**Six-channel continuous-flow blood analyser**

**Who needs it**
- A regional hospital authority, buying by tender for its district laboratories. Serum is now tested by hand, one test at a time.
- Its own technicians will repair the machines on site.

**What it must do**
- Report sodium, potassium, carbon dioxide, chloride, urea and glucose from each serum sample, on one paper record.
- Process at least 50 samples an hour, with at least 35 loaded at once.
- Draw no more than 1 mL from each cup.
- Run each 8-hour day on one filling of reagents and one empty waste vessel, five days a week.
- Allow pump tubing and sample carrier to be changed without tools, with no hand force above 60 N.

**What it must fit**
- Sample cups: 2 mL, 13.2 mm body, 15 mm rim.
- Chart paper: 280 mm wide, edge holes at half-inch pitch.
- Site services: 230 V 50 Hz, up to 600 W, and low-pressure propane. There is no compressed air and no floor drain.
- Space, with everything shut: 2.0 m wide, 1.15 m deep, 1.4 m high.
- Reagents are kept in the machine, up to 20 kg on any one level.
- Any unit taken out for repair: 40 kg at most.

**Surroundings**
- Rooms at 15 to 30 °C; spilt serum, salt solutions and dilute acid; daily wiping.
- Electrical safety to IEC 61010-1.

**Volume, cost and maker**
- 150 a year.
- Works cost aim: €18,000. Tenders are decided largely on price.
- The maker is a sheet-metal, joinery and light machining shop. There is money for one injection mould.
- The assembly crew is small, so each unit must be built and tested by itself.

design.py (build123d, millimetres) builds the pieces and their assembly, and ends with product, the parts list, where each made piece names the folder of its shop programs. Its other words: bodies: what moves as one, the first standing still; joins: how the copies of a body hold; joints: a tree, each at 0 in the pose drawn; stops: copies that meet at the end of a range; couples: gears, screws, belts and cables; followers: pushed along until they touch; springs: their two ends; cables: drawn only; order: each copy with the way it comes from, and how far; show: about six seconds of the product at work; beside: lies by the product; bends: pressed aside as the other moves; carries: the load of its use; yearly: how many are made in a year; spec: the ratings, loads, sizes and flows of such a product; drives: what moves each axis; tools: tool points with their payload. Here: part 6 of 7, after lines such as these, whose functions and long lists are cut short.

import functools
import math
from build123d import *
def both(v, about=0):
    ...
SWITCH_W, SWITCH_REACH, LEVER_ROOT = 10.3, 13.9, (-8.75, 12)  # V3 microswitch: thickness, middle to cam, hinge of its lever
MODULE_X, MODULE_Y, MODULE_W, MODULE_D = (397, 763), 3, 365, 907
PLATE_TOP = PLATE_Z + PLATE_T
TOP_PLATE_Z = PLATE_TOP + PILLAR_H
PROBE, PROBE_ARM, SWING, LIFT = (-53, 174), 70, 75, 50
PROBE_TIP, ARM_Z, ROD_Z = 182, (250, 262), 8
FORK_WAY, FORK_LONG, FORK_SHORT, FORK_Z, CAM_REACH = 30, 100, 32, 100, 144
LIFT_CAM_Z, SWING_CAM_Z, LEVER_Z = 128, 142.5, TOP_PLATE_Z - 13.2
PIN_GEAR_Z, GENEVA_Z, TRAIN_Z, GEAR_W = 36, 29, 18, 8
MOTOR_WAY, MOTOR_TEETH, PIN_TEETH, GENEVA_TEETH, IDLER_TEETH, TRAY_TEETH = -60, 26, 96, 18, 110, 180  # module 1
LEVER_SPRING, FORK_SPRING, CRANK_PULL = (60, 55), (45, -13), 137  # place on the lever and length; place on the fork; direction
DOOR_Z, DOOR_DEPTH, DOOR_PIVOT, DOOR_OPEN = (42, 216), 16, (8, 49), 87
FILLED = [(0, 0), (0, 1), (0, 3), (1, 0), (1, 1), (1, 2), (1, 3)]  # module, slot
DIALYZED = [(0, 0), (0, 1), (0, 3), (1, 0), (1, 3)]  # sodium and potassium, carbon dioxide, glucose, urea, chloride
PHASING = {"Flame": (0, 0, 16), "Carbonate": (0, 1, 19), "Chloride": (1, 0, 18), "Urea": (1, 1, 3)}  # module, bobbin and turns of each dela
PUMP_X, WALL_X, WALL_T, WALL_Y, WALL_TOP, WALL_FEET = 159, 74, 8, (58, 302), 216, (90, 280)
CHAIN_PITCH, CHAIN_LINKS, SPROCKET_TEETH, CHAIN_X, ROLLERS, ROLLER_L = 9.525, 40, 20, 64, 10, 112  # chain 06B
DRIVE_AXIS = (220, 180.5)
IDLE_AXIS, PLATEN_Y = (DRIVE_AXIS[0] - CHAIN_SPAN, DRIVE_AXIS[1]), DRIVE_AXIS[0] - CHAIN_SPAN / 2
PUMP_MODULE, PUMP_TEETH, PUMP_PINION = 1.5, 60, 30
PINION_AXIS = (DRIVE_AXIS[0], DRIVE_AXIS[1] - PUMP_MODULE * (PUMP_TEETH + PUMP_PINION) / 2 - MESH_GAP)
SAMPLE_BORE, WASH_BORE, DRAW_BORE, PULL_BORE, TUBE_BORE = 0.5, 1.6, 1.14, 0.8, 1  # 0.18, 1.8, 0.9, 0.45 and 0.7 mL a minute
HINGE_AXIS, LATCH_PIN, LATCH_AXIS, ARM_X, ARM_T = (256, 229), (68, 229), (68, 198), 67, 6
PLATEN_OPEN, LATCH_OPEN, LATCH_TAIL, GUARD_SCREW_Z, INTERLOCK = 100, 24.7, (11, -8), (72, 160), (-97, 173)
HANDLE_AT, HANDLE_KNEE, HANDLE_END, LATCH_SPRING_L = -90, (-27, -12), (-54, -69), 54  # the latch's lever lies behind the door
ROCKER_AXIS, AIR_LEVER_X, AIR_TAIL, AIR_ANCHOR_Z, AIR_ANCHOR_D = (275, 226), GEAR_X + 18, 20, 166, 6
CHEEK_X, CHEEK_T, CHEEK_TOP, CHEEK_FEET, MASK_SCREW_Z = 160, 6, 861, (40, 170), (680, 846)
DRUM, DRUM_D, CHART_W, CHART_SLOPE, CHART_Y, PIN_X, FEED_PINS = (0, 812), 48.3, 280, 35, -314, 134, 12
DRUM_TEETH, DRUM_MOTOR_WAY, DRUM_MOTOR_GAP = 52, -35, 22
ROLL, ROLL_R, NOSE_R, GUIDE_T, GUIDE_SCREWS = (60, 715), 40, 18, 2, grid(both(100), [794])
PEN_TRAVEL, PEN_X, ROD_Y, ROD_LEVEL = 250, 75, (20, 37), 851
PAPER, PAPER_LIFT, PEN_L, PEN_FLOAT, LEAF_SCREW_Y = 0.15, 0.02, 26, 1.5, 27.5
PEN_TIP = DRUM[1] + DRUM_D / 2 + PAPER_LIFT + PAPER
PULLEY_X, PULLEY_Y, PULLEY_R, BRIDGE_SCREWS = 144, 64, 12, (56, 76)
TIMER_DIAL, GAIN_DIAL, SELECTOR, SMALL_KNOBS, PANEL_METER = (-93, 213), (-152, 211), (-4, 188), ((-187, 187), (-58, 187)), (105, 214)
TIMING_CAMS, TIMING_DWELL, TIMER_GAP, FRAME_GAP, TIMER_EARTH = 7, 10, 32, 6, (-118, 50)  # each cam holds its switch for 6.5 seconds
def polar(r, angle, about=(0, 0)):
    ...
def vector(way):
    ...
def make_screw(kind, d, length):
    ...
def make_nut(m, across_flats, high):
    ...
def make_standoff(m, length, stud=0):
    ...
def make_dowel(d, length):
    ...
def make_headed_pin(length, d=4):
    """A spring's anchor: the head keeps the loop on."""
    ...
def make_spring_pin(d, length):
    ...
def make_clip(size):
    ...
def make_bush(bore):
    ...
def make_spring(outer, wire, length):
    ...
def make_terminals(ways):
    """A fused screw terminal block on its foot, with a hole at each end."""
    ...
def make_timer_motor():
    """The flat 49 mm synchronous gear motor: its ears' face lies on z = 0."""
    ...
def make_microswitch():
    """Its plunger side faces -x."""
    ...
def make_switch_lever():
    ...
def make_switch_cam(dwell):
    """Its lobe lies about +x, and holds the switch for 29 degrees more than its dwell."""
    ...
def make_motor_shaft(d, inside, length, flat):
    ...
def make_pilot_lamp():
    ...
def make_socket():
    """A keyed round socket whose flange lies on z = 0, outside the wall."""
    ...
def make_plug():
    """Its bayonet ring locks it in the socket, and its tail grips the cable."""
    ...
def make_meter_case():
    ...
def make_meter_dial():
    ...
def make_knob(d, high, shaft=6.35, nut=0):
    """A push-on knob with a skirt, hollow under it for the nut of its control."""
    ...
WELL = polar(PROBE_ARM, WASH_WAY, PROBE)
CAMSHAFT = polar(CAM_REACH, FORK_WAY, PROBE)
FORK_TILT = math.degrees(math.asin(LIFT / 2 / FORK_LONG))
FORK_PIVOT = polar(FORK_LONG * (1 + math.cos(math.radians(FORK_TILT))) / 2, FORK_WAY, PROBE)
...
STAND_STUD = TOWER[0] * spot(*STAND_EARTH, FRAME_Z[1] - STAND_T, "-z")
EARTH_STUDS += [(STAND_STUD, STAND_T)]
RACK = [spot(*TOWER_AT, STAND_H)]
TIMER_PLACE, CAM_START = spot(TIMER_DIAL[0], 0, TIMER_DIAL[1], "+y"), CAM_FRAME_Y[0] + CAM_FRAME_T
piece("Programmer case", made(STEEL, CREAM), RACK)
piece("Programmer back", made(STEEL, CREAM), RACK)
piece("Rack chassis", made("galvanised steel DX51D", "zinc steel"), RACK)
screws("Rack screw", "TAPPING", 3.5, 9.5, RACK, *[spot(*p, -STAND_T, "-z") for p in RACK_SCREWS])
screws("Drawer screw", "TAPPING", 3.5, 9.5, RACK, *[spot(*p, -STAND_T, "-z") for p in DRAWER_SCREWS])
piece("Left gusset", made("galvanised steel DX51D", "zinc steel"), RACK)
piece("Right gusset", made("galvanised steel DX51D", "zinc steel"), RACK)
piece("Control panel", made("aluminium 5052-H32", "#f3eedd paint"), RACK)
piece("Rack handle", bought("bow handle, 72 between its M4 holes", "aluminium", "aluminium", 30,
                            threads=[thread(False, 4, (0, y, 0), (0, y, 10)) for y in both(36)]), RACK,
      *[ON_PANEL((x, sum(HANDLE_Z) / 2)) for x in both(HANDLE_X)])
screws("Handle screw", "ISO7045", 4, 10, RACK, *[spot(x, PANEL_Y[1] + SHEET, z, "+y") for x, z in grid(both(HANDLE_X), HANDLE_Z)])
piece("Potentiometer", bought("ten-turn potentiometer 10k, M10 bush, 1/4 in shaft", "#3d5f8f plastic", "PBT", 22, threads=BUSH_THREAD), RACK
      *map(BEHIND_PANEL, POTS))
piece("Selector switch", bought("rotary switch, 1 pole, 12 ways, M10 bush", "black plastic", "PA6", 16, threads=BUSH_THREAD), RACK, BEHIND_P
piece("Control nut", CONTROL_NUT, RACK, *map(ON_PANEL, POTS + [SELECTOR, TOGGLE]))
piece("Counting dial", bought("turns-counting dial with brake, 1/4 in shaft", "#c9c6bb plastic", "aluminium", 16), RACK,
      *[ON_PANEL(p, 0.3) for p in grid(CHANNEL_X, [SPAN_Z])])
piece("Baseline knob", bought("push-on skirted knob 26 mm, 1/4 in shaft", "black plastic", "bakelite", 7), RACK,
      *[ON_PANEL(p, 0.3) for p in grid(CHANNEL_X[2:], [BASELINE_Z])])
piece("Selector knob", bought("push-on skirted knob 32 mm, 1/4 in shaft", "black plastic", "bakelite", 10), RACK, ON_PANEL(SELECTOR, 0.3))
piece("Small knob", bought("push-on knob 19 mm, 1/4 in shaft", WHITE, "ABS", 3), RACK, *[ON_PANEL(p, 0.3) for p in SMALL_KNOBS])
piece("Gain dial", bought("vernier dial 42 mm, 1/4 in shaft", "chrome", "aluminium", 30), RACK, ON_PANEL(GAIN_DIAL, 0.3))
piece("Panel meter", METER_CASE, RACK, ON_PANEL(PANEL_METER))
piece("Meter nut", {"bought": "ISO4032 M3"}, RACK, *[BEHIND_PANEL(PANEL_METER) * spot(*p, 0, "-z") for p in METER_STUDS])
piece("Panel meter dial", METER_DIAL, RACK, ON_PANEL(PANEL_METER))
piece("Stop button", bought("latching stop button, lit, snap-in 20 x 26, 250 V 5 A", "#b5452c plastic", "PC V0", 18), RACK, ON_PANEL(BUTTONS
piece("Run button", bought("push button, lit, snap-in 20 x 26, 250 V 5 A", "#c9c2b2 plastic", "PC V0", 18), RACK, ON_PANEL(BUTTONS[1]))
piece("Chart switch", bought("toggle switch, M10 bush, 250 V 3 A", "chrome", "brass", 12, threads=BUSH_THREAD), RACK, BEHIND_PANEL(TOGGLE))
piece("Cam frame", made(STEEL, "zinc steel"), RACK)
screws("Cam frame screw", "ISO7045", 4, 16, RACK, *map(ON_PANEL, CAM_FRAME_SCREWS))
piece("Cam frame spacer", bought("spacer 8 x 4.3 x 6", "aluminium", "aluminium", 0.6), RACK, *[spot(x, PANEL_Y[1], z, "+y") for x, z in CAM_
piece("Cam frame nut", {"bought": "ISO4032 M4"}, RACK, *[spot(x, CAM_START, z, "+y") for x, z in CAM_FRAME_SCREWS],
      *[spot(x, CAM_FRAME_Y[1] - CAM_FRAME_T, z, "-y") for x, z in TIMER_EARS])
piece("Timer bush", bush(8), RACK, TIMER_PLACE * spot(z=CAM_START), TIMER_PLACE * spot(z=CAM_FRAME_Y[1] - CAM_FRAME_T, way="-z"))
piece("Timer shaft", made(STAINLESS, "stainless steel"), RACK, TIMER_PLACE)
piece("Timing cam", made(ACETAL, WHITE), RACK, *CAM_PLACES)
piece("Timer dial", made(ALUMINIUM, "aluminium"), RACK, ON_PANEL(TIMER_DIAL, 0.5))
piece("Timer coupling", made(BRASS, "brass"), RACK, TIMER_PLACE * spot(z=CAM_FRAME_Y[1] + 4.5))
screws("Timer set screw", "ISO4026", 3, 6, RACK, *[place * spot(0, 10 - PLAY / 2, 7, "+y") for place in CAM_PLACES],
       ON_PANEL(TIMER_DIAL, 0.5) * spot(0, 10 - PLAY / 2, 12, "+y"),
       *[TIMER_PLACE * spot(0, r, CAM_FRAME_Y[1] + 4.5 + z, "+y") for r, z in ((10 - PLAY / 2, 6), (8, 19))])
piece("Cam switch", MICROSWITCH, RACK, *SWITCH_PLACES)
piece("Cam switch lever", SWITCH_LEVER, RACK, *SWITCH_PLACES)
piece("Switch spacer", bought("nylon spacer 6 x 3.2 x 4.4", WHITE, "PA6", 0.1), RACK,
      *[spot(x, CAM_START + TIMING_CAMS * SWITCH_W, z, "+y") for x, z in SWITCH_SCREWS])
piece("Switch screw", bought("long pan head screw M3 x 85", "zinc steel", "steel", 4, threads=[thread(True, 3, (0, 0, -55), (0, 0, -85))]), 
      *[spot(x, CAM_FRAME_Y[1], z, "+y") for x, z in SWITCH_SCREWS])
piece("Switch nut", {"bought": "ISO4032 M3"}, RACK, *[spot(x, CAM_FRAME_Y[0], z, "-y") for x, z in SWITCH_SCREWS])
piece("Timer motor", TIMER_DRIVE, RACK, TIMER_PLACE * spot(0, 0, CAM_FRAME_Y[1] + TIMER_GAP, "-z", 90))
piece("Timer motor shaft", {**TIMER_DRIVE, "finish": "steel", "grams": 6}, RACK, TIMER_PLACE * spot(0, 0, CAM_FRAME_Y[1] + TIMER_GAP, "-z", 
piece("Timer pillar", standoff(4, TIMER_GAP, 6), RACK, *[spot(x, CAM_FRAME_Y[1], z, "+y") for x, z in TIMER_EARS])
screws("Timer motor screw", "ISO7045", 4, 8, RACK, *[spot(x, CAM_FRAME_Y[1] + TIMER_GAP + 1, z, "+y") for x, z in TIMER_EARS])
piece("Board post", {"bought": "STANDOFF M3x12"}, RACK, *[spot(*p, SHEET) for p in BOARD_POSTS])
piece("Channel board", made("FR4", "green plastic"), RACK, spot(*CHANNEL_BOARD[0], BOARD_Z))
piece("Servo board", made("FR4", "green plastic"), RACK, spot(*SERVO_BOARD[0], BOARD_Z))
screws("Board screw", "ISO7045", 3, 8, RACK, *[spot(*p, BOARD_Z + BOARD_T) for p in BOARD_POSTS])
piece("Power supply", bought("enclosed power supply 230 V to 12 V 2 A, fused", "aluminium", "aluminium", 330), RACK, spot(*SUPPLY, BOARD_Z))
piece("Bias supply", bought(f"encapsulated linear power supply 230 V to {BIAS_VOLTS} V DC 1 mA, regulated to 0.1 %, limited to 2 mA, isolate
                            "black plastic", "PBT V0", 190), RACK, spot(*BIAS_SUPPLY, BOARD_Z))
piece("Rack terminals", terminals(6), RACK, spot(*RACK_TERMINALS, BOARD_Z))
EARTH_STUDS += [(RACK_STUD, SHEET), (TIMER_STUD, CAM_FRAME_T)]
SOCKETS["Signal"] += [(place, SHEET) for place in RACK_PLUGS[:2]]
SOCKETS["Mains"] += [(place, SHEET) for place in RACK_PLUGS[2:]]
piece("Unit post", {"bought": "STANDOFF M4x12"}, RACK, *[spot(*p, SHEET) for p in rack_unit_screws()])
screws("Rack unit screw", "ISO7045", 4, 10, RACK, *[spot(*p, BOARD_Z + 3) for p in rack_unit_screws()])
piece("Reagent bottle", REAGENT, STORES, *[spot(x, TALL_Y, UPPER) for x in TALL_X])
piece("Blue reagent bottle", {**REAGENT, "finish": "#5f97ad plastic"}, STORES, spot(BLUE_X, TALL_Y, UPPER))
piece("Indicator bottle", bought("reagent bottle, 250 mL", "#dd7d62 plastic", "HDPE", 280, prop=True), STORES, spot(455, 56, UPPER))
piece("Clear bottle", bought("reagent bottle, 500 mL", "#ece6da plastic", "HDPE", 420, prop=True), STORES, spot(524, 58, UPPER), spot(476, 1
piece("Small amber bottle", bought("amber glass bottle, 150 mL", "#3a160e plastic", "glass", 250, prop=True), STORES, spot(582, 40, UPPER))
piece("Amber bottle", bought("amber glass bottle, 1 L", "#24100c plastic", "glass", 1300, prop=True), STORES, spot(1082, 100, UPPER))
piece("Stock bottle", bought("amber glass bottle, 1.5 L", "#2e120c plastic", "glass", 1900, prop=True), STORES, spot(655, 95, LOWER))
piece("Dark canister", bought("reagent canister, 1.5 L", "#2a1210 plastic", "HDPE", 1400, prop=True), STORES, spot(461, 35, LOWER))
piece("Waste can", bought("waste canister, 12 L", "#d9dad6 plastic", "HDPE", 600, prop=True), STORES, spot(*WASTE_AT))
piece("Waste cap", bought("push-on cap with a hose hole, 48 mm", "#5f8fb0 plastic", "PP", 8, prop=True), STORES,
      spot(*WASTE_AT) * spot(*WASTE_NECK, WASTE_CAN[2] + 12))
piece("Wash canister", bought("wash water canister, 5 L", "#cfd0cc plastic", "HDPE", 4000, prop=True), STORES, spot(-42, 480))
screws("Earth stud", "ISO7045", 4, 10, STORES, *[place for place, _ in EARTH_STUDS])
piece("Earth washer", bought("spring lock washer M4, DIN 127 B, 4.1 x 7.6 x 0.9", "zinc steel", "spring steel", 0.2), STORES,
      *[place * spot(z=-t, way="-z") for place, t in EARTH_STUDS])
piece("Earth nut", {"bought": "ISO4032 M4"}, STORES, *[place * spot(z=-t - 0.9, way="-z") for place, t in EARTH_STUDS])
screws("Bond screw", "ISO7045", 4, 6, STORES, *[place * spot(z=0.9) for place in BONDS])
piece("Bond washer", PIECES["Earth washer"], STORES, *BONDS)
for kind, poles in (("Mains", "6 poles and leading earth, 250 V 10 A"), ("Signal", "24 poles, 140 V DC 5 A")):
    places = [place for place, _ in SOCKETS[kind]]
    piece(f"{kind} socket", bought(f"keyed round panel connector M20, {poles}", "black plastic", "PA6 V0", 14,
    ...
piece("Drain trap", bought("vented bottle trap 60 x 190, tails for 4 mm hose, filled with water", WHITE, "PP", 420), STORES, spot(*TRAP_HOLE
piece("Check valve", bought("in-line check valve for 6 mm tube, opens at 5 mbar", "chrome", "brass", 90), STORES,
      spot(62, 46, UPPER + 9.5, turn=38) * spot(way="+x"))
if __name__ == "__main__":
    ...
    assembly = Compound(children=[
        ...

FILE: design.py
        *placed("Flow cell", make_flow_cell()),  # Flow cell
        *placed("Reference filter", make_optic_slide(7.8)),  # Reference filter
        *placed("Blanking plug", make_blanking_plug()),  # Blanking plug
        *placed("Optic cap", make_optic_cap()),  # Optic cap
        *placed("Cap screw", make_thumb_screw(4, 20)),  # Cap screw
        *placed("Cartridge", make_cartridge()),  # Cartridge
        *placed("Coil clip", make_coil_clip()),  # Coil clip
        *placed("Mixing coil", make_glass_coil(24, 14)),  # Mixing coil
        *placed("Glass fitting", make_glass_fitting(3)),  # Glass fitting
        *placed("Recipient fitting", make_glass_fitting(2)),  # Recipient fitting
        *placed("Dialyzer plate", make_dialyzer_plate()),  # Dialyzer plate
        *placed("Membrane", make_membrane()),  # Membrane
        *placed("Dialyzer screw", make_screw("ISO7045", 4, 25)),  # Dialyzer screw
        *placed("Pump wall", make_pump_wall()),  # Pump wall
        *placed("Wall foot screw, thread lock", make_screw("ISO7045", 4, 10)),  # Wall foot screw, thread lock
        *placed("Pump bush", make_bush(12)),  # Pump bush
        *placed("Drive shaft", make_drive_shaft()),  # Drive shaft
        *placed("Idle shaft", make_idle_shaft()),  # Idle shaft
        *placed("Pump clip", make_clip(9)),  # Pump clip
        *placed("Sprocket", make_sprocket()),  # Sprocket
        *placed("Sprocket pin", make_spring_pin(4, 22)),  # Sprocket pin
        *placed("Left chain", make_chain(1)),  # Left chain
        *placed("Right chain", make_chain(-1)),  # Right chain
        *placed("Roller", make_roller()),  # Roller
        *placed("Track bearing", make_track_bearing()),  # Track bearing
        *placed("Crossbar", make_crossbar()),  # Crossbar
        *placed("Roller guide", make_roller_guide()),  # Roller guide
        *placed("Splash tray", make_splash_tray()),  # Splash tray
        *placed("Splash tray screw", make_screw("TAPPING", 3.5, 13)),  # Splash tray screw
        *placed("Tube block", make_tube_block()),  # Tube block
        *placed("Block screw", make_screw("ISO7380", 3, 14)),  # Block screw
        *placed("Air block", make_air_block()),  # Air block
        *placed("Air pad", make_air_pad()),  # Air pad
        *placed("Bar screw", make_screw("ISO7380", 4, 16)),  # Bar screw
        *placed("Pump motor", make_pump_motor()),  # Pump motor
        *placed("Pump motor shaft", make_motor_shaft(10, 14.5, 32, 20)),  # Pump motor shaft
        *placed("Motor screw, thread lock", make_screw("ISO7380", 5, 16)),  # Motor screw, thread lock
        *placed("Pump pinion", make_pump_pinion()),  # Pump pinion
        *placed("Pump pinion screw, thread lock", make_screw("ISO4026", 5, 8)),  # Pump pinion screw, thread lock
        *placed("Pump gear", make_pump_gear()),  # Pump gear
        *placed("Air cam", make_air_cam()),  # Air cam
        *placed("Air cam screw", make_screw("ISO7380", 4, 16)),  # Air cam screw
        *placed("Rocker shaft", make_rocker_shaft()),  # Rocker shaft
        *placed("Latch shaft", make_latch_shaft()),  # Latch shaft
        *placed("Air bar", make_air_bar()),  # Air bar
        *placed("Air lever", make_air_lever()),  # Air lever
        *placed("Air set screw, thread lock", make_screw("ISO4026", 4, 5)),  # Air set screw, thread lock
        *placed("Air anchor", make_headed_pin(40, AIR_ANCHOR_D)),  # Air anchor
        *placed("Air spring", make_spring(10, 1.6, air_spring_length())),  # Air spring
        *placed("Latch spring", make_spring(7, 1, LATCH_SPRING_L)),  # Latch spring
        *placed("Latch anchor", make_headed_pin(24)),  # Latch anchor
        *placed("Pump guard", make_pump_guard()),  # Pump guard
        *placed("Guard screw", make_screw("ISO7045", 4, 8)),  # Guard screw
        *placed("Sample pump tube", make_pump_tube(SAMPLE_BORE)),  # Sample pump tube
        *placed("Wash pump tube", make_pump_tube(WASH_BORE)),  # Wash pump tube
        *placed("Draw pump tube", make_pump_tube(DRAW_BORE)),  # Draw pump tube
        *placed("Cell pump tube", make_pump_tube(PULL_BORE)),  # Cell pump tube
        *placed("Pump tube", make_pump_tube(TUBE_BORE)),  # Pump tube
        *placed("Platen", make_platen()),  # Platen
        *placed("Platen shoe", make_platen_shoe()),  # Platen shoe
        *placed("Platen spring", make_spring(11, 1.5, platen_spring_length())),  # Platen spring
        *placed("Shoe screw, thread lock", make_shoulder_screw(6, 12, 5, 7)),  # Shoe screw, thread lock
        *placed("Platen arm", make_platen_arm()),  # Platen arm
        *placed("Platen arm screw", make_screw("ISO7380", 4, 12)),  # Platen arm screw
        *placed("Hinge pin", make_dowel(6, 14)),  # Hinge pin
        *placed("Latch pin", make_dowel(6, 14)),  # Latch pin
        *placed("Latch hook", make_latch_hook()),  # Latch hook
        *placed("Hook pin", make_spring_pin(3, 16)),  # Hook pin
        *placed("Latch lever", make_latch_lever()),  # Latch lever
        *placed("Platen cover", make_platen_cover()),  # Platen cover
        *placed("Platen cover screw", make_screw("ISO7380", 3, 8)),  # Platen cover screw
        *placed("Pump bezel", make_pump_bezel()),  # Pump bezel
        *placed("Bezel screw", make_screw("TAPPING", 2.9, 13)),  # Bezel screw
        *placed("Pump lamp", make_pilot_lamp()),  # Pump lamp
        *placed("Platen interlock", make_interlock()),  # Platen interlock
        *placed("Bezel nut", make_nut(12, 15, 2.5)),  # Bezel nut
        *placed("Pump switch", make_rocker_switch()),  # Pump switch
        *placed("Stand side", make_stand_side()),  # Stand side
        *placed("Stand frame", make_stand_frame()),  # Stand frame
        *placed("Fascia", make_fascia()),  # Fascia
        *placed("Tie spacer", make_spacer(16, 5.3, TIE_GAP)),  # Tie spacer
        *placed("Tie washer", make_spacer(10, 5.3, 1)),  # Tie washer
        *placed("Tie bolt", make_screw("ISO7380", 5, 50)),  # Tie bolt
        *placed("Tie nut", make_nut(5, 8, 4.7)),  # Tie nut
        *placed("Knee panel", make_knee_panel()),  # Knee panel
        *placed("Stand back", make_stand_back()),  # Stand back
        *placed("Stand screw", make_screw("TAPPING", 3.5, 9.5)),  # Stand screw
        *placed("Recorder cheek", make_recorder_cheek()),  # Recorder cheek
        *placed("Cheek screw", make_screw("ISO7045", 4, 10)),  # Cheek screw
        *placed("Drum shaft", make_drum_shaft()),  # Drum shaft
        *placed("Drum tube", make_drum_tube()),  # Drum tube
        *placed("Feed sprocket", make_feed_sprocket()),  # Feed sprocket
        *placed("Feed pin", make_spring_pin(3, 16)),  # Feed pin
        *placed("Drum gear", make_drum_gear()),  # Drum gear
        *placed("Drum gear pin", make_spring_pin(3, 20)),  # Drum gear pin
        *placed("Chart motor", make_timer_motor()),  # Chart motor
        *placed("Chart motor shaft", make_motor_shaft(7, 7.5, 15, 12)),  # Chart motor shaft
        *placed("Chart motor pillar", make_standoff(4, DRUM_MOTOR_GAP, 6)),  # Chart motor pillar
        *placed("Roll spindle", make_roll_spindle()),  # Roll spindle
        *placed("Chart roll", make_chart_roll()),  # Chart roll
        *placed("Chart", make_chart()),  # Chart
        *placed("Pen rod", make_pen_rod()),  # Pen rod
        *placed("Slidewire", make_slidewire()),  # Slidewire
        *placed("Wiper", make_wiper()),  # Wiper
        *placed("Rod screw", make_screw("ISO7045", 4, 12)),  # Rod screw
        *placed("Pen carriage", make_pen_carriage()),  # Pen carriage
        *placed("Cord screw", make_screw("ISO4026", 3, 6)),  # Cord screw
        *placed("Pen", make_pen()),  # Pen
        *placed("Pen spring", make_pen_spring()),  # Pen spring
        *placed("Pen spring screw", make_screw("ISO7045", 3, 8)),  # Pen spring screw
        *placed("Pen bridge", make_pen_bridge()),  # Pen bridge
        *placed("Bridge screw", make_screw("ISO7045", 3, 12)),  # Bridge screw
        *placed("Pen motor", make_pen_motor()),  # Pen motor
        *placed("Pen motor shaft", make_motor_shaft(6, 7.5, 18, 12)),  # Pen motor shaft
        *placed("Pen motor screw", make_screw("ISO7045", 3, 10)),  # Pen motor screw
        *placed("Pen pulley", make_pen_pulley()),  # Pen pulley
        *placed("Pulley screw, thread lock", make_screw("ISO4026", 3, 3)),  # Pulley screw, thread lock
        *placed("Recorder mask", make_recorder_mask()),  # Recorder mask
        *placed("Mask screw", make_thumb_screw(3, 8)),  # Mask screw
        *placed("Scale bar", make_scale_bar()),  # Scale bar
        *placed("Thumb screw", make_thumb_screw(4, 6)),  # Thumb screw
        *placed("Chart guide", make_chart_guide()),  # Chart guide
        *placed("Guide brace", make_guide_brace()),  # Guide brace
        *placed("Programmer case", make_programmer_case()),  # Programmer case
        *placed("Programmer back", make_programmer_back()),  # Programmer back
        *placed("Rack chassis", make_rack_chassis()),  # Rack chassis
        *placed("Rack screw", make_screw("TAPPING", 3.5, 9.5)),  # Rack screw
        *placed("Left gusset", make_left_gusset()),  # Left gusset
        *placed("Right gusset", make_right_gusset()),  # Right gusset
        *placed("Control panel", make_control_panel()),  # Control panel
        *placed("Rack handle", make_rack_handle()),  # Rack handle
        *placed("Handle screw", make_screw("ISO7045", 4, 10)),  # Handle screw
        *placed("Potentiometer", make_control(22, 20)),  # Potentiometer
        *placed("Selector switch", make_control(27, 18)),  # Selector switch
        *placed("Control nut", make_nut(10, 13, 2.2)),  # Control nut
        *placed("Counting dial", make_counting_dial()),  # Counting dial
        *placed("Baseline knob", make_knob(26, 23, nut=5.5)),  # Baseline knob
        *placed("Selector knob", make_knob(32, 23, nut=6.5)),  # Selector knob
        *placed("Small knob", make_knob(19, 22, nut=5.5)),  # Small knob
        *placed("Gain dial", make_gain_dial()),  # Gain dial
        *placed("Panel meter", make_meter_case()),  # Panel meter
        *placed("Meter nut", make_nut(3, 5.5, 2.4)),  # Meter nut
        *placed("Panel meter dial", make_meter_dial()),  # Panel meter dial
        *placed("Stop button", make_square_button()),  # Stop button
        *placed("Run button", make_square_button()),  # Run button
        *placed("Chart switch", make_toggle_switch()),  # Chart switch
        *placed("Cam frame", make_cam_frame()),  # Cam frame
        *placed("Cam frame screw", make_screw("ISO7045", 4, 16)),  # Cam frame screw
        *placed("Cam frame spacer", make_spacer(8, 4.3, FRAME_GAP)),  # Cam frame spacer
        *placed("Cam frame nut", make_nut(4, 7, 3.2)),  # Cam frame nut
        *placed("Timer shaft", make_timer_shaft()),  # Timer shaft
        *placed("Timing cam", make_switch_cam(TIMING_DWELL)),  # Timing cam
        *placed("Timer dial", make_timer_dial()),  # Timer dial
        *placed("Timer coupling", make_timer_coupling()),  # Timer coupling
        *placed("Timer set screw", make_screw("ISO4026", 3, 6)),  # Timer set screw
        *placed("Cam switch", make_microswitch()),  # Cam switch
        *placed("Cam switch lever", make_switch_lever()),  # Cam switch lever
        *placed("Switch spacer", make_spacer(6, 3.2, 4.4)),  # Switch spacer
        *placed("Switch screw", make_screw("ISO7045", 3, 85)),  # Switch screw
        *placed("Switch nut", make_nut(3, 5.5, 2.4)),  # Switch nut
        *placed("Timer motor", make_timer_motor()),  # Timer motor
        *placed("Timer motor shaft", make_motor_shaft(7, 7.5, 15, 12)),  # Timer motor shaft
        *placed("Timer pillar", make_standoff(4, TIMER_GAP, 6)),  # Timer pillar
        *placed("Timer motor screw", make_screw("ISO7045", 4, 8)),  # Timer motor screw
        *placed("Board post", make_spacer(4.2, 3, 12)),  # Board post
        *placed("Channel board", make_channel_board()),  # Channel board
        *placed("Servo board", make_servo_board()),  # Servo board
        *placed("Board screw", make_screw("ISO7045", 3, 8)),  # Board screw
        *placed("Power supply", make_power_supply()),  # Power supply
        *placed("Bias supply", make_bias_supply()),  # Bias supply
        *placed("Rack terminals", make_terminals(6)),  # Rack terminals
        *placed("Unit post", make_spacer(7.1, 4, 12)),  # Unit post
        *placed("Rack unit screw", make_screw("ISO7045", 4, 10)),  # Rack unit screw
        *placed("Reagent bottle", make_reagent_bottle()),  # Reagent bottle
        *placed("Blue reagent bottle", make_reagent_bottle()),  # Blue reagent bottle
        *placed("Indicator bottle", make_round_bottle(62, 150)),  # Indicator bottle
        *placed("Clear bottle", make_round_bottle(66, 170)),  # Clear bottle
        *placed("Small amber bottle", make_round_bottle(42, 120)),  # Small amber bottle
        *placed("Amber bottle", make_round_bottle(88, 215)),  # Amber bottle
        *placed("Stock bottle", make_round_bottle(108, 235)),  # Stock bottle
        *placed("Dark canister", make_canister(58, 155, 200, 30)),  # Dark canister
        *placed("Waste can", make_waste_can()),  # Waste can
        *placed("Waste cap", make_waste_cap()),  # Waste cap
        *placed("Wash canister", make_canister(68, 200, 400, 34)),  # Wash canister
        *placed("Earth stud", make_screw("ISO7045", 4, 10)),  # Earth stud
        *placed("Earth washer", make_spacer(7.6, 4.1, 0.9)),  # Earth washer
        *placed("Earth nut", make_nut(4, 7, 3.2)),  # Earth nut
        *placed("Bond screw", make_screw("ISO7045", 4, 6)),  # Bond screw
        *placed("Mains socket", make_socket()),  # Mains socket
        *placed("Mains lead plug", make_plug()),  # Mains lead plug
        *placed("Socket nut", make_nut(20, 24, 3)),  # Socket nut
        *placed("Signal socket", make_socket()),  # Signal socket
        *placed("Signal lead plug", make_plug()),  # Signal lead plug
        *placed("Drain trap", make_drain_trap()),  # Drain trap
        *placed("Check valve", make_check_valve()),  # Check valve
    ])


# ---- How it holds together, moves and is put together
BODIES, JOINS, JOINTS, STOPS, COUPLES, FOLLOWERS, SPRINGS, DRIVES, CABLES, ORDER, BESIDE, CARRIES, TOOLS, SHOW = {"frame": []}, *([] for _ in range(13))


def copies(*names, unit=0):
    """The copies in one unit: all of "Pin", or its second as "Pin-2"."""
    found = []
    for name in names:
        use, _, number = name.partition("-")
        kind, earlier, count = USES[use]
        found += [f"{kind}-{earlier + unit * count + n}" for n in ([int(number)] if number else range(1, count + 1))]
    return found


def join(how, name, *others, unit=0):
    """Joins the copies of a piece to those of the others, shared out evenly."""
    a, b = copies(name, unit=unit), copies(*others, unit=unit)
    count = max(len(a), len(b))
    JOINS.extend([a[k * len(a) // count], b[k * len(b) // count], how] for k in range(count))


def put(way, travel, *names, unit=0):
    return [{"put": copies(*names, unit=unit), "from": [round(v, 5) for v in vector(way)], "travel": travel}]


def fit(*names, unit=0, way="+z", travel=40):
    """Steps that bring each copy in along one of its own axes, as screws, pins and clips come."""
    steps = []
    for name in names:
        ways = {}
        for copy in copies(name, unit=unit):
            kind, _, number = copy.partition("-")
            turned_way = (Location((0, 0, 0), PLACES[kind][int(number) - 1].orientation) * Pos(vector(way))).position
            ways.setdefault(tuple(round(v, 5) + 0 for v in turned_way), []).append(copy)
        steps += [{"put": group, "from": list(w), "travel": travel} for w, group in ways.items()]
    return steps


def earthed(place):
    """Steps that fit the earth stud at this place, its washer and its nut."""
    n = [own for own, _ in EARTH_STUDS].index(place) + 1
    return fit(f"Earth stud-{n}", f"Earth washer-{n}", f"Earth nut-{n}", travel=12)


def bonded(place):
    n = BONDS.index(place) + 1
    return fit(f"Bond washer-{n}", f"Bond screw-{n}", travel=12)


def connector(part, *places):
    return [f"{kind} {part}-{n}" for kind, walls in SOCKETS.items() for n, (own, _) in enumerate(walls, 1) if any(own is place for place in places)]


def socketed(*places):
    return fit(*connector("socket", *places), travel=18) + fit(*connector("socket nut", *places), travel=15)


def plugged(*places):
    return fit(*connector("lead plug", *places), travel=14)


def start(*names, unit=0):
    return [{"put": copies(*names, unit=unit)}]


def laid(how, *names, unit=0):
    return [{"put": [copy], "in_place": how} for copy in copies(*names, unit=unit)]


def aside(name, way, travel, *steps):
    return [{"group": name, "steps": sum(steps, [])}, {"put": ["@" + name], "from": list(vector(way)), "travel": travel}]


def point(frame, x, y, z):
    return [round(v, 3) for v in (frame * Pos(x, y, z)).position]


def joint(name, kind, on, at, way, members, **more):
    """A joint, and the body of the same name that it moves."""
    BODIES[name] = members
    JOINTS.append({"name": name, "type": kind, "on": on, "moves": name, "at": at, "axis": [round(v, 5) for v in vector(way)], **more})


def switch_lever(name, place, between):
    """The hinged lever of a snap switch, which the switch's own spring holds against its cam."""
    joint(name, "hinge", "frame", point(place, *LEVER_ROOT, 0), tuple((Location((0, 0, 0), place.orientation) * Pos(0, 0, 1)).position), between[:1],
          range=[-0.5, 16])
    FOLLOWERS.append({"joint": name, "between": between, "toward": -1})


def gearing(follows, drive, ratio, between, **more):
    COUPLES.append({"follows": follows, "drive": drive, "ratio": ratio, "between": between, **more})


def spring_ends(copy, length, first, second):
    kind, _, number = copy.partition("-")
    place = PLACES[kind][int(number) - 1]
    SPRINGS.append({"copy": copy, "from": [first, point(place, 0, 0, 0)], "to": [second, point(place, 0, 0, length)]})

# Bench, duct and side box
for side in ("Left side", "Right side"):
    join("glue", side, "Deck", "Shelf", "Plinth", "Deck rail")
join("glue", "Deck rail", "Deck")
join("glue", "Shelf lip", "Shelf")
join("weld", "Fixed hinge leaf", "Side box")  # spot welds
join("weld", "Flap hinge leaf", "Side flap")
joint("side flap", "hinge", "frame", point(HINGE_AT, 0, 0, 0), "+y", copies("Side flap", "Flap hinge leaf"), range=[0, 90], holds_by="hand")
join("snap", "Box grommet", "Side box")
join("snap", "Duct", "Duct end grommet", "Duct grommet")
join("press", "Isolator", "Duct")  # it snaps in by its own latches
for kind in SOCKETS:
    join("press", f"{kind} lead plug", f"{kind} socket")
join("rests", "Drain trap", "Shelf-1")
ORDER += start("Left side") + put("+x", 20, "Deck", "Shelf") + put("+x", 20, "Plinth", "Deck rail") + put("+x", 20, "Right side") + put("+z", 20, "Shelf lip")
ORDER += put("+y", 160, "Drain trap") + put("+y", 30, "Bench back") + fit("Back screw")
ORDER += aside("side box", "-x", 30, start("Side box"), fit("Box grommet", travel=10), earthed(BOX_STUD), put("-x", 150, "Compressor", "Gas valve"),
               put("-x", 20, "Side flap"), put((-0.6, 0, 0.8), 20, "Fixed hinge leaf", "Flap hinge leaf")) + fit("Box screw")
ORDER += put("+y", 30, "Duct") + fit("Duct screw") + fit("Duct end grommet", "Duct grommet", travel=10) + put("+y", 80, "Mains terminals", "Contactor",
    "Lamp transformer") + fit("Duct unit screw", "Cord gland", "Gland nut", "Isolator") + earthed(DUCT_STUD) + put("+y", 40, "Mains plug")

# Sampler
at = functools.partial(point, SAMPLER[0])
join("press", "Plate bush", "Mechanism plate", "Mechanism plate", "Top plate")
join("press", "Swing crank", "Swing sleeve", "Crank pin")
join("press", "Column bush", "Tray column")
join("press", "Gear stud", "Mechanism plate")
join("press", "Lever stud", "Fork post", "Top plate")
join("press", "Geneva pinion", "Geneva wheel")
join("press", "Geneva pin", "Pin gear")
join("press", "Tray pin", "Tray gear", "Tray hub")
join("press", "Tray pin", "Tray shaft")
join("press", "Tray key", "Tray hub")
join("press", "Cam pin", "Pin gear", "Lift cam", "Swing cam")
join("press", "Cam pin", "Camshaft")
join("press", "Rod pin", "Lift spool", "Swing link")
join("press", "Rod pin", "Probe rod")
join("press", "Link pin", "Swing link")
join("press", "Fork pin", "Lift fork")
join("press", "Spring post", "Lift fork", "Swing lever")
join("press", "Spring anchor", "Top plate")
join("glue", "Rod collar", "Sampler hood")  # solvent cement
join("glue", "Tray knob", "Sample tray")  # solvent cement
join("rests", "Sample tray", "Tray hub")
join("press", "Sampler switch", "Sampler hood")  # it snaps in by its own latches
for name in ("Cup", "Spare cup", "Stop peg"):
    join("rests", name, "Sample tray")
JOINS += [[name, "Deck-1", "rests"] for name in copies("Sampler foot")]
joint("sampler cams", "hinge", "frame", at(*CAMSHAFT, 100), "+z",
      copies("Camshaft", "Pin gear", "Geneva pin", "Locking disc", "Disc screw", "Lift cam", "Swing cam", "Cam pin", "Shaft clip-2", "Station cam",
             "Station cam screw, thread lock"))
joint("sampler motor", "hinge", "frame", at(*SAMPLER_MOTOR, PLATE_TOP), "+z", copies("Sampler motor shaft", "Motor pinion", "Pinion screw, thread lock"))
joint("geneva", "hinge", "frame", at(*GENEVA, GENEVA_Z), "+z", copies("Geneva wheel", "Geneva pinion"))
joint("idler", "hinge", "frame", at(*IDLER, TRAIN_Z + 8), "+z", copies("Idler gear"))
joint("turntable", "hinge", "frame", at(0, 0, 100), "+z", copies("Tray shaft", "Tray gear", "Tray hub", "Tray pin", "Tray key", "Shaft clip-1", "Sample tray",
    "Tray knob", "Cup", "Spare cup", "Stop peg"))
joint("lift fork", "hinge", "frame", at(*FORK_PIVOT, FORK_Z), (*polar(1, FORK_WAY + 90), 0), copies("Lift fork", "Fork pin", "Spring post-1", "Cam follower-1"),
      range=[-1, 2 * FORK_TILT + 1])
joint("swing lever", "hinge", "frame", at(*LEVER_PIVOT, LEVER_Z + 6), "+z", copies("Swing lever", "Spring post-2", "Cam follower-2"), range=[-1, 16])
joint("probe swing", "hinge", "frame", at(*PROBE, TOP_PLATE_Z + 3), "+z", copies("Swing sleeve", "Swing crank", "Crank pin"), range=[-SWING - 2, 2])
joint("probe lift", "slide", "probe swing", at(*PROBE, TOP_PLATE_Z), "+z",
      copies("Probe rod", "Lift spool", "Swing link", "Rod pin", "Link pin", "Probe arm", "Arm screw", "Probe"), range=[-1, LIFT + 1])
gearing("sampler motor", "sampler cams", -PIN_TEETH / MOTOR_TEETH, ["Motor pinion-1", "Pin gear-1"])
gearing("idler", "geneva", -GENEVA_TEETH / IDLER_TEETH, ["Idler gear-1", "Geneva pinion-1"])
gearing("turntable", "idler", -IDLER_TEETH / TRAY_TEETH, ["Tray gear-1", "Idler gear-1"])
FOLLOWERS += [{"joint": "geneva", "between": ["Geneva wheel-1", "Geneva pin-1"], "pushed": True},
              {"joint": "lift fork", "between": ["Cam follower-1", "Lift cam-1"], "toward": 1},
              {"joint": "swing lever", "between": ["Cam follower-2", "Swing cam-1"], "toward": -1},
              {"joint": "probe lift", "between": ["Lift spool-1", "Fork pin-1"], "toward": -1},
              {"joint": "probe swing", "between": ["Crank pin-1", "Swing lever-1"], "toward": 1}]
spring_ends("Fork spring-1", FORK_SPRING_L, "lift fork", "frame")
spring_ends("Lever spring-1", LEVER_SPRING[1], "swing lever", "frame")
spring_ends("Lever spring-2", LEVER_SPRING[1], "probe swing", "frame")

switch_lever("station switch", PLACES["Station switch lever"][0], ["Station switch lever-1", "Station cam-1"])
switch_lever("end switch", PLACES["End switch lever"][0], ["End switch lever-1", "Stop peg-1"])  # the peg reaches it 19 steps on
DRIVES.append({"joint": "sampler cams", "by": ["Sampler motor-1", "Sampler motor shaft-1"], "rated": 1.3, "peak": 1.8, "speed": 180})
TOOLS.append({"on": "Probe-1", "at": at(*WELL, PROBE_TIP), "payload_kg": 0.02})
across_fork = (*polar(1, FORK_WAY - 90), 0)
ORDER += aside("sampler", "+z", 400,
               start("Mechanism plate"), fit("Plate bush-1", "Plate bush-2"), put("-z", 30, "Gear stud"),
               aside("column", "+z", 20, start("Tray column"), fit("Column bush")),
               put("+z", 40, "Sampler motor", "Sampler motor shaft"), aside("fork post", "+z", 20, start("Fork post"), fit("Lever stud-1")), fit("Under screw"),
               put("+z", 20, "End pillar", "Sampler terminals", "End relay"), fit("End pillar screw", "Sampler terminal screw", "End relay screw"),
               bonded(PLATE_LUG),
               put("-z", 30, "Motor pinion"), fit("Pinion screw, thread lock", travel=12),
               aside("camshaft", "-z", 160, start("Camshaft"), put("-z", 40, "Pin gear"), fit("Cam pin-1", "Geneva pin"), put("-z", 20, "Locking disc"),
                     fit("Disc screw")),
               aside("geneva", "-z", 30, start("Geneva pinion"), put("+z", 20, "Geneva wheel")), put("-z", 30, "Idler gear"),
               fit("Stud clip-1", "Stud clip-2", way="-x", travel=12),
               put("+z", 160, "Tray shaft"), fit("Shaft clip-1", way="-x", travel=14), put("-z", 30, "Tray gear"), fit("Tray pin-1", travel=22),
               aside("fork", across_fork, 20, start("Lift fork"), put(tuple(-v for v in across_fork), 15, "Fork pin-1"),
                     fit("Fork pin-2", "Spring post-1", "Cam follower-1", travel=15)), fit("Stud clip-3", way="-x", travel=12),
               put("+z", 30, "Lift spool"), put("+z", 200, "Probe rod"),
               aside("link", "+z", 200, start("Swing link"), fit("Link pin")), fit("Rod pin", travel=18),
               put("+z", 70, "Lift cam"), put("+z", 50, "Swing cam"), fit("Cam pin-2", "Cam pin-3", travel=22), fit("Pillar"),
               aside("sampler pan", "-z", 60, start("Sampler pan"), put("-z", 20, "Sampler foot"), fit("Low pillar"), earthed(SAMPLER_STUD)),
               fit("Plate screw"),
               aside("top plate", "+z", 120, start("Top plate"), fit("Plate bush-3", "Swing sleeve", "Lever stud-2", "Spring anchor"),
                     put("-z", 20, "Swing crank"), put("+z", 20, "Wash well", "Buzzer"), fit("Well screw", "Buzzer screw"), fit("Wash tail", "Well tail", travel=15),
                     aside("lever", "-z", 20, start("Swing lever"), fit("Spring post-2", "Cam follower-2")), fit("Stud clip-4", way="-x", travel=12),
                     fit("Crank pin")),
               fit("Top plate screw"), fit("Shaft clip-2", way="-x", travel=14), put(across_fork, 10, "Fork spring"), put("-z", 10, "Lever spring"),
               put("+z", 20, "Station cam"), fit("Station cam screw, thread lock", travel=10), put("+z", 20, "Station switch", "Station switch lever"),
               put("+z", 150, "Sampler cover"), fit("Cover screw"), put("+z", 20, "End switch", "End switch lever"), fit("Microswitch screw"),
               put("+z", 20, "Tray hub"), fit("Tray pin-2", "Tray key"),
               aside("hood", "+z", 260, start("Sampler hood"), fit("Rod collar"), socketed(SAMPLER_SOCKET),
                     put("+z", 30, "Sampler switch", "Power key", "Alarm key")),
               fit("Hood screw"), plugged(SAMPLER_SOCKET),
               put("+z", 30, "Probe arm"), put("+z", 100, "Probe"), fit("Arm screw", travel=10),
               aside("tray", "+z", 60, start("Sample tray"), put("+z", 30, "Tray knob")), put("+z", 30, "Cup", "Spare cup", "Stop peg"))

join("weld", "Chimney half", "Burner dais")  # tacked along the foot
join("weld", "Burner dais", "Burner cover")
join("snap", "Dais grommet", "Burner dais")
join("snap", "Burner grommet", "Burner cover")
join("weld", "Chimney half-1", "Chimney half-2")
join("press", "Fuel knob", "Fuel valve")
join("snap", "Side grommet", "Burner case")
join("weld", "Burner tube", "Chamber lid")  # all round, gas-tight
for name, seat in (("Burner head", "Burner tube"), ("Glass chimney", "Detector ring"), ("Trimming tool", "Burner dais"), ("Burner foot", "Deck")):
    join("rests", name, seat)
ORDER += aside("flame photometer", "+z", 300,
               start("Burner case"), put("-z", 20, "Burner foot"), fit("Foot nut", "Side grommet"), earthed(FLAME_STUD), put("+z", 20, "Flame relay"),
               fit("Relay screw", "Relay nut"),
               aside("burner", "+z", 300, start("Spray chamber"), fit("Nebulizer", "Chamber tail", "Chamber seal"),
                     aside("burner tube", "+z", 20, start("Chamber lid"), put("+z", 30, "Burner tube")), fit("Chamber lid screw"),
                     bonded(BURNER_LUG), put("+z", 30, "Burner head")), fit("Chamber screw"),
               aside("burner cover", "+z", 360, start("Burner dais"), put("+z", 20, "Chimney half-1"), put("+z", 280, "Chimney half-2"),
                     put("-z", 20, "Burner cover"), fit("Dais grommet", "Burner grommet", travel=10), socketed(FLAME_MAINS, FLAME_SIGNAL), earthed(COVER_STUD),
                     aside("detectors", "+z", 280, start("Detector ring"), fit("Flame detector", "Igniter", "Detector screw")), put("+z", 280, "Hat post"),
                     fit("Dais screw", "Flame lamp", "Ignition button"), fit("Dais nut-2", travel=34),
                     [{"put": copies("Dais nut-1"), "path": [[0, 0, -34], [-20, 30, 0], [0, 0, -300]]}],
                     fit("Fuel valve", way="-z"), fit("Fuel valve nut", "Fuel knob", "Hatch", "Hatch screw")),
               fit("Burner cover screw"), put("+y", 20, "Service plate"), fit("Service screw"), plugged(FLAME_MAINS, FLAME_SIGNAL),
               put("+z", 240, "Glass chimney"), put("+z", 280, "Chimney shield"), fit("Hat screw", "Trimming tool"))

# Chemistry modules
MODULE_STEPS = []
for k, frame in enumerate(MODULES):
    for name in ("Module toe", "Module front", "Module back", "Ledge", "Pivot block", "Colorimeter case"):
        join("weld", name, "Module shell", unit=k)
    join("snap", "Case grommet", "Colorimeter case", unit=k)
    join("glue", "Top rib", "Module top", unit=k)  # solvent cement
    join("press", "Blanking plug", "Optical block", unit=k)
    phasing = {f"{stream} phasing coil": n for stream, (m, n, _) in PHASING.items() if m == k}
    JOINS += [[f"{coil}-1", copies("Coil bobbin", unit=k)[n], "rests"] for coil, n in phasing.items()]
    for name in ("Bath heater", "Bath thermostat"):  # set in heat-conducting cement
        join("glue", name, "Bath core", unit=k)
    join("snap", "Floor grommet", "Module toe", unit=k)
    join("snap", "Tube grommet", "Colorimeter case", unit=k)
    join("glue", "Door catch", "Module top", unit=k)
    glass = (("Main splitter", "Debubbler"), ("Second splitter",))[k]
    JOINS += [[f"{name}-1", f"Module top-{k + 1}", "glue"] for name in glass]  # set in silicone
    for name in ("Exciter lamp", "Phototube", "Lens", "Filter", "Reference filter", "Flow cell"):
        join("rests", name, "Optical block", unit=k)
    for name, seat in (("Bath coil", "Bath core"), ("Bath can", "Bath core"), ("Drain funnel", "Module shell"), ("Drip pan", "Module shell"),
                       ("Clear cover", "Module shell")):
        join("rests", name, seat, unit=k)
    JOINS.append([f"Module toe-{k + 1}", "Deck-1", "rests"])
    joint(f"door {k + 1}", "hinge", "frame", point(frame, MODULE_W / 2, *DOOR_PIVOT), "+x", copies("Door", "Door pull", "Pull screw", unit=k),
          range=[0, DOOR_OPEN], holds_by=copies("Door", "Door catch", unit=k))
    STOPS.append({"joint": f"door {k + 1}", "at": DOOR_OPEN, "between": copies("Door", "Door stop, thread lock-1", unit=k)})
    into, along, first = (functools.partial(f, unit=k) for f in (put, fit, start))
    MODULE_STEPS.append((
        first("Module shell") + into("-z", 20, "Module toe") + into("-y", 30, "Pivot block") + into("+y", 30, "Module back") + into("-y", 760,
            "Ledge") + into("+z", 230, "Colorimeter case") + into("-y", 20, "Module front")
        + along("Case grommet", "Floor grommet", "Tube grommet", travel=10) + socketed(*MODULE_SOCKETS[k])
        + aside(f"bath {k + 1}", "+z", 200, first("Bath core"), into("+z", 100, "Bath coil", "Bath heater", "Bath thermostat"), into("+z", 130, "Bath can"))
        + aside(f"optics {k + 1}", "+z", 230, first("Optical block"), into("-z", 20, "Optic pillar"),
                along("Blanking plug", travel=10), into("+z", 50, "Exciter lamp", "Phototube", "Lens", "Filter", "Reference filter", "Flow cell"),
                into("+z", 20, "Optic cap"), along("Cap screw"))
        + along("Floor screw") + into("+z", 200, "Module terminals") + along("Terminal screw") + earthed(MODULE_STUDS[k]) + [{"put": copies("Drain funnel",
            unit=k), "path": [[0, 0, 30], [-60, 0, 0], [0, 0, 200]]}]
        + into("+z", 200, "Drip pan", "Coil bobbin") + along("Bobbin screw") + put("+z", 200, *phasing),
        aside(f"door {k + 1}", "-y", 70, first("Door"), into("-y", 20, "Door pull"), along("Pull screw"))
        + along("Door pivot, thread lock", "Door stop, thread lock", travel=15),
        [first("Module top"), into("-z", 20, "Door catch", "Top rib"), put("+z", 20, *glass)]))
for k, (m, _) in enumerate(FILLED):
    join("press", "Coil clip", "Cartridge", unit=k)
    join("glue", "Glass fitting", "Cartridge", unit=k)  # set in silicone
    join("clamp", "Mixing coil", "Coil clip", unit=k)
    JOINS.append([f"Cartridge-{k + 1}", f"Module top-{m + 1}", "rests"])
JOINS += [[f"Recipient fitting-{n}", f"Cartridge-{FILLED.index(slot_) + 1}", "glue"] for n, slot_ in enumerate(DIALYZED, 1)]


def cartridge_steps(k):
    steps = start("Cartridge", unit=k) + put("+z", 20, "Coil clip", "Glass fitting", unit=k) + put("-y", 40, "Mixing coil-1", unit=k) + put("+y", 40,
        "Mixing coil-2", unit=k)
    if FILLED[k] in DIALYZED:
        n = DIALYZED.index(FILLED[k])
        steps += put("+z", 20, "Dialyzer plate-1", "Recipient fitting", unit=n) + put("+z", 20, "Membrane", unit=n) + put("+z", 20, "Dialyzer plate-2",
            unit=n) + fit("Dialyzer screw", unit=n)
    return aside(f"cartridge {k + 1}", "+z", 30, steps)

# Pumps
for k, frame in enumerate(PUMPS):
    n, own, at = k + 1, functools.partial(copies, unit=k), functools.partial(point, frame)
    for name, *seats in (("Pump bush", "Pump wall"), ("Sprocket pin", "Sprocket"), ("Sprocket pin", "Drive shaft", "Idle shaft"), ("Gear pin", "Pump gear"),
                         ("Gear pin", "Drive shaft"), ("Air anchor", "Pump wall-2"),
                         ("Hinge pin", "Pump wall"), ("Latch pin", "Platen arm"), ("Hook pin", "Latch hook"), ("Hook pin", "Latch shaft"),
                         ("Latch lever pin", "Latch lever"), ("Latch lever pin", "Latch shaft"), ("Latch anchor", "Pump wall-1"), ("Track bearing", "Roller")):
        join("press", name, *seats, unit=k)
    join("press", "Pump switch", "Pump bezel", unit=k)  # it snaps in by its own latches
    join("glue", "Air pad", "Air block", unit=k)
    for block in ("Tube block-1", "Tube block-2"):  # the tubes lie in its slots, stretched by their collars
        join("rests", block, *PUMP_TUBES, unit=k)
    joint(f"pump {n}", "hinge", "frame", at(0, *DRIVE_AXIS), "+x",
          own("Drive shaft", "Sprocket-1", "Sprocket-2", "Sprocket pin-1", "Sprocket pin-2", "Pump clip-1", "Pump gear", "Gear pin", "Air cam",
              "Air cam screw"))
    joint(f"pump idler {n}", "hinge", "frame", at(0, *IDLE_AXIS), "+x",
          own("Idle shaft", "Sprocket-3", "Sprocket-4", "Sprocket pin-3", "Sprocket pin-4", "Pump clip-2", "Pump clip-3"))
    joint(f"pump motor {n}", "hinge", "frame", at(WALL_X, *PINION_AXIS), "+x", own("Pump motor shaft", "Pump pinion", "Pump pinion screw, thread lock"))
    joint(f"air bar {n}", "hinge", "frame", at(0, *ROCKER_AXIS), "+x",
          own("Rocker shaft", "Air bar", "Air lever", "Air set screw, thread lock", "Air follower", "Rocker clip"),
          range=[-0.5, 6])
    joint(f"latch {n}", "hinge", "frame", at(0, *LATCH_AXIS), "+x", own("Latch shaft", "Latch hook", "Hook pin", "Latch lever", "Latch lever pin", "Latch clip"),
          range=[0, LATCH_OPEN], holds_by=own("Latch hook-1", "Latch pin-1"))
    joint(f"platen {n}", "hinge", "frame", at(0, *HINGE_AXIS), "-x",
          own("Platen", "Platen shoe", "Platen spring", "Shoe screw, thread lock", "Platen arm", "Platen arm screw", "Latch pin", "Platen cover",
              "Platen cover screw"),
          range=[0, PLATEN_OPEN], after={f"latch {n}": 24}, holds_by=own("Latch hook-1", "Latch pin-1"))
    STOPS += [{"joint": f"platen {n}", "at": PLATEN_OPEN, "between": own("Platen arm-1", "Tube block-2")},
              {"joint": f"latch {n}", "at": LATCH_OPEN, "between": own("Latch hook-1", "Module top")}]
    spring_ends(own("Latch spring")[0], LATCH_SPRING_L, "frame", f"latch {n}")
    gearing(f"pump motor {n}", f"pump {n}", -PUMP_TEETH / PUMP_PINION, own("Pump pinion", "Pump gear"))
    COUPLES += [{"follows": f"pump idler {n}", "drive": f"pump {n}", "between": own(f"Sprocket-{s + 2}", f"Sprocket-{s}"), "belt": own(chain)[0]}
                for s, chain in ((1, "Left chain"), (2, "Right chain"))]
    FOLLOWERS.append({"joint": f"air bar {n}", "between": own("Air follower", "Air cam"), "toward": -1})
    spring_ends(own("Air spring")[0], air_spring_length(), "frame", f"air bar {n}")
    DRIVES.append({"joint": f"pump {n}", "by": own("Pump motor", "Pump motor shaft"), "rated": 15, "peak": 20, "speed": 36})
    into, along, first = (functools.partial(f, unit=k) for f in (put, fit, start))
    pump = aside(f"pump {n}", "+z", 220,
                 first("Pump wall-1"), along("Pump bush-1", "Pump bush-2", "Latch anchor"),
                 aside(f"drive shaft {n}", "+x", 40, first("Drive shaft"), into("-x", 60, "Sprocket-1"), along("Sprocket pin-1")),
                 aside(f"idle shaft {n}", "+x", 40, first("Idle shaft"), into("-x", 60, "Sprocket-3"), along("Sprocket pin-3")),
                 laid("wound", "Left chain", unit=k),
                 aside(f"guides {n}", "+x", 160, first("Crossbar"), into("+z", 20, "Roller guide"), along("Guide screw")), into("+x", 20, "Tube block"),
                 aside(f"air block {n}", "+x", 20, first("Air block"), into("+z", 10, "Air pad")),
                 along(*[f"Bar screw-{i}" for i in range(1, 4)], *[f"Block screw-{i}" for i in range(1, 5)]),
                 *[aside(f"roller {n}.{i}", "+x", 130, first(f"Roller-{i}"), into("-x", 10, f"Track bearing-{2 * i - 1}"), into("+x", 10, f"Track bearing-{2 * i}"))
                   for i in range(1, ROLLERS + 1)],
                 into("+x", 60, "Sprocket-2", "Sprocket-4"), along("Sprocket pin-2", travel=22), along("Sprocket pin-4", way="-z", travel=22),
                 laid("wound", "Right chain", unit=k),
                 aside(f"latch {n}", "+x", 30, first("Latch shaft"), into("-x", 40, "Latch hook-1"), into("+x", 40, "Latch hook-2"), along("Hook pin")),
                 aside(f"right wall {n}", "+x", 180, first("Pump wall-2"), along("Pump bush-3", "Pump bush-4", "Air anchor"),
                       into("-x", 40, "Pump motor", "Pump motor shaft"), along("Motor screw, thread lock")),
                 along(*[f"Bar screw-{i}" for i in range(4, 7)], *[f"Block screw-{i}" for i in range(5, 9)]),
                 into("-y", 290, "Splash tray"), along("Splash tray screw"), along("Pump clip", way="-x", travel=20),
                 [{"put": own(*PUMP_TUBES)[s::2], "from": [0, 0, 1], "travel": 20} for s in (0, 1)],
                 aside(f"pump gear {n}", "+x", 40, first("Pump gear"), into("+x", 30, "Air cam"), along("Air cam screw")), along("Gear pin", travel=24),
                 into("+x", 40, "Pump pinion"), along("Pump pinion screw, thread lock", travel=12),
                 aside(f"platen {n}", "+y", 0, first("Platen shoe"), into("+z", 20, "Platen spring"), into("+z", 20, "Platen"),
                       along("Shoe screw, thread lock"), into("-x", 20, "Platen arm-1"), into("+x", 20, "Platen arm-2"),
                       along("Platen arm screw", "Latch pin"))[:1],
                 [{"put": [f"@platen {n}"], "path": [[0, 15, 0], [0, 0, 40]]}], along("Hinge pin", travel=20),
                 into("+z", 20, "Air bar"), into("+x", 220, "Rocker shaft"), along("Rocker clip", "Latch clip", way="-x", travel=14),
                 aside(f"air lever {n}", "+x", 30, first("Air lever"), along("Air follower")), along("Air set screw, thread lock", travel=10),
                 into("+x", 15, "Air spring"))
    shell, door, top = MODULE_STEPS[k]
    ORDER += aside(f"module {n}", "+z", 420, shell, pump, along("Wall foot screw, thread lock"), into("-y", 80, "Pump guard"), along("Guard screw"),
                   [{"put": own("Latch lever"), "path": [[-8, 0, 0], [0, -90, 0]]}], along("Latch lever pin", travel=20), into("-x", 12, "Latch spring"), door,
                   aside(f"module top {n}", "+z", 60, *top, aside(f"bezel {n}", "+z", 40, first("Pump bezel"),
                       along("Pump lamp", "Pump switch", "Platen interlock", "Bezel nut")), along("Bezel screw")), along("Top screw"),
                   into("+z", 20, "Platen cover"), along("Platen cover screw"), *[cartridge_steps(c) for c, (m, _) in enumerate(FILLED) if m == k])
    ORDER += plugged(*MODULE_SOCKETS[k])

# Stand and recorder
at, PEN_RATIO = functools.partial(point, TOWER[0]), math.degrees(1 / PULLEY_R)
for side in ("Stand side-1", "Stand side-2"):
    join("weld", side, "Stand frame", "Fascia")
for name, *seats in (("Drum bush", "Recorder cheek"), ("Feed pin", "Feed sprocket"), ("Feed pin", "Drum shaft"), ("Drum gear pin", "Drum gear"),
                     ("Drum gear pin", "Drum shaft"),
                     ("Pulley stud", "Pen bridge")):
    join("press", name, *seats)
join("rests", "Chart", "Chart guide")
join("snap", "Stand grommet", "Stand back")
join("weld", "Guide brace", "Chart guide")  # spot welds
join("press", "Wiper", "Pen carriage")  # it snaps in by its own latches
joint("chart drum", "hinge", "frame", at(0, *DRUM), "+x", copies("Drum shaft", "Drum tube", "Feed sprocket", "Feed pin", "Drum gear", "Drum gear pin",
    "Drum clip"))
joint("chart roll", "hinge", "frame", at(0, *ROLL), "+x", copies("Roll spindle", "Chart roll"))  # it lies in its seats, and lifts out when the mask is off
joint("chart motor", "hinge", "frame", at(CHEEK_OUT + DRUM_MOTOR_GAP, *DRUM_MOTOR), "+x",
      copies("Chart motor shaft", "Chart pinion", "Chart pinion screw, thread lock"))
joint("pen", "slide", "frame", at(PEN_X, ROD_Y[0], ROD_LEVEL), "+x", copies("Pen carriage", "Wiper", "Cord screw", "Pen spring", "Pen spring screw"),
      range=[x - PEN_X for x in both(PEN_TRAVEL / 2)])
joint("pen float", "slide", "pen", at(PEN_X, DRUM[0], ROD_LEVEL), "+z", copies("Pen"), range=[0, PEN_FLOAT])
STOPS.append({"joint": "pen float", "at": PEN_FLOAT, "between": ["Pen-1", "Pen carriage-1"]})
BENDS = [["Pen spring-1", "Pen-1"]]
joint("pen motor", "hinge", "frame", at(PULLEY_X, PULLEY_Y, CHEEK_TOP), "+z", copies("Pen motor shaft", "Pen pulley-2", "Pulley screw, thread lock"))
joint("pen idler", "hinge", "frame", at(-PULLEY_X, PULLEY_Y, ROD_LEVEL), "+z", copies("Pen pulley-1"))
STOPS += [{"joint": "pen", "at": x - PEN_X, "between": ["Pen carriage-1", f"Recorder cheek-{k + 1}"]} for k, x in enumerate(both(PEN_TRAVEL / 2))]
gearing("chart motor", "chart drum", -DRUM_TEETH / MOTOR_TEETH, copies("Chart pinion", "Drum gear"))
COUPLES += [{"follows": pulley, "drive": "pen", "ratio": PEN_RATIO, "cable": True} for pulley in ("pen motor", "pen idler")]
DRIVES += [{"joint": "chart drum", "by": copies("Chart motor", "Chart motor shaft"), "rated": 0.7, "peak": 0.9, "speed": 7.5},
           {"joint": "pen", "by": copies("Pen motor", "Pen motor shaft"), "rated": 6, "peak": 7.5, "speed": 250}]  # at the bridge's 9 V; the cord slips at the peak
TOOLS.append({"on": "Pen-1", "at": at(PEN_X, DRUM[0], PEN_TIP), "payload_kg": 0.01})
front, back = PULLEY_Y - PULLEY_R, PULLEY_Y + PULLEY_R
CABLES.append({"d": 0.8, "finish": "white plastic", "through": [  # the pen's braided nylon cord, stretched to 10 N before its screw is tightened
    ["pen", at(PEN_X + 1.6, front, ROD_LEVEL), [1, 0, 0]], ["frame", at(PULLEY_X, front, ROD_LEVEL), [1, 0, 0]],
    ["pen motor", at(PULLEY_X + PULLEY_R, PULLEY_Y, ROD_LEVEL), [0, 1, 0]],
    ["frame", at(PULLEY_X, back, ROD_LEVEL), [-1, 0, 0]], ["frame", at(-PULLEY_X, back, ROD_LEVEL), [-1, 0, 0]],
    ["pen idler", at(-PULLEY_X - PULLEY_R, PULLEY_Y, ROD_LEVEL), [0, -1, 0]],
    ["frame", at(-PULLEY_X, front, ROD_LEVEL), [1, 0, 0]], ["pen", at(PEN_X - 1.6, front, ROD_LEVEL), [1, 0, 0]]]})
ORDER += aside("stand", "+x", 50, start("Stand side-1"), put("+x", 40, "Stand frame"), put("+x", 40, "Stand side-2"), put("-y", 20, "Fascia", "Knee panel"),
               fit(*[f"Stand screw-{n}" for n in range(1, 5)]), earthed(STAND_STUD))
ORDER += put("+z", 450, "Tie spacer") + [{"put": copies(name), "path": [[-55, 0, 0], [0, 0, -60], [0, -900, 0]]} for name in ("Tie washer", "Tie bolt")]
ORDER += fit("Tie nut", travel=15)
ORDER += aside("recorder", "+y", 500,
               start("Recorder cheek-1"), fit("Drum bush-1"),
               aside("drum", "+x", 30, start("Drum tube"), fit("Feed sprocket"), put("+x", 380, "Drum shaft"), fit("Feed pin")),
               fit("Drum clip", way="-x", travel=14),
               aside("carriage", "+z", 40, start("Pen carriage"), put("+z", 10, "Pen spring"), fit("Cord screw", "Pen spring screw"),
                     put("-z", 30, "Pen")), put("+x", 340, "Pen rod"),
               put("+x", 340, "Slidewire", "Wiper"),
               aside("right cheek", "+x", 40, start("Recorder cheek-2"), fit("Drum bush-2", "Chart motor pillar")), fit("Rod screw"),
               put("+x", 30, "Drum gear"), fit("Drum gear pin", travel=22),
               aside("chart motor", "+x", 30, start("Chart motor", "Chart motor shaft"), put("-x", 20, "Chart pinion"),
                     fit("Chart pinion screw, thread lock", travel=12)), fit("Chart motor screw"),
               aside("pen bridge", "+z", 30, start("Pen bridge"), fit("Pulley stud"), put("+z", 30, "Pen motor", "Pen motor shaft"), fit("Pen motor screw"),
                     put("-z", 30, "Pen pulley"),
                     fit("Pulley screw, thread lock", travel=10), fit("Pulley clip", way="-x", travel=10)), fit("Bridge screw"))
ORDER += aside("paper roll", "+z", 0, start("Roll spindle"),
               put("+x", 320, "Chart roll"))[:1] + [{"put": ["@paper roll"], "path": [[0, 0, 16.5], [0, -150, 0]]}]
ORDER += fit("Cheek screw") + aside("mask", "-y", 40, start("Recorder mask"), put("+y", 40, "Scale bar"),
                                    aside("chart guide", "-y", 20, start("Chart guide"), put((0, 0.6, -0.8), 20, "Guide brace")),
                                    fit("Thumb screw", "Chart guide screw")) + fit("Mask screw", travel=15) + laid("threaded", "Chart")

# Programmer
at = functools.partial(point, RACK[0])
join("weld", "Programmer back", "Programmer case")
join("press", "Potentiometer", "Counting dial", "Baseline knob", "Gain dial", "Small knob")  # the dials grip by set screws of their own
join("press", "Selector knob", "Selector switch")
join("press", "Timer bush", "Cam frame")
join("press", "Rack chassis", "Board post", "Unit post")  # self-clinching
join("weld", "Rack chassis", "Left gusset", "Right gusset")  # spot welds
for name in ("Stop button", "Run button"):
    join("press", name, "Control panel")  # they snap in by their own latches
joint("programmer", "hinge", "frame", at(TIMER_DIAL[0], CAM_START, TIMER_DIAL[1]), "+y",
      copies("Timer shaft", "Timing cam", "Timer dial", "Timer coupling", "Timer set screw", "Timer motor shaft"))
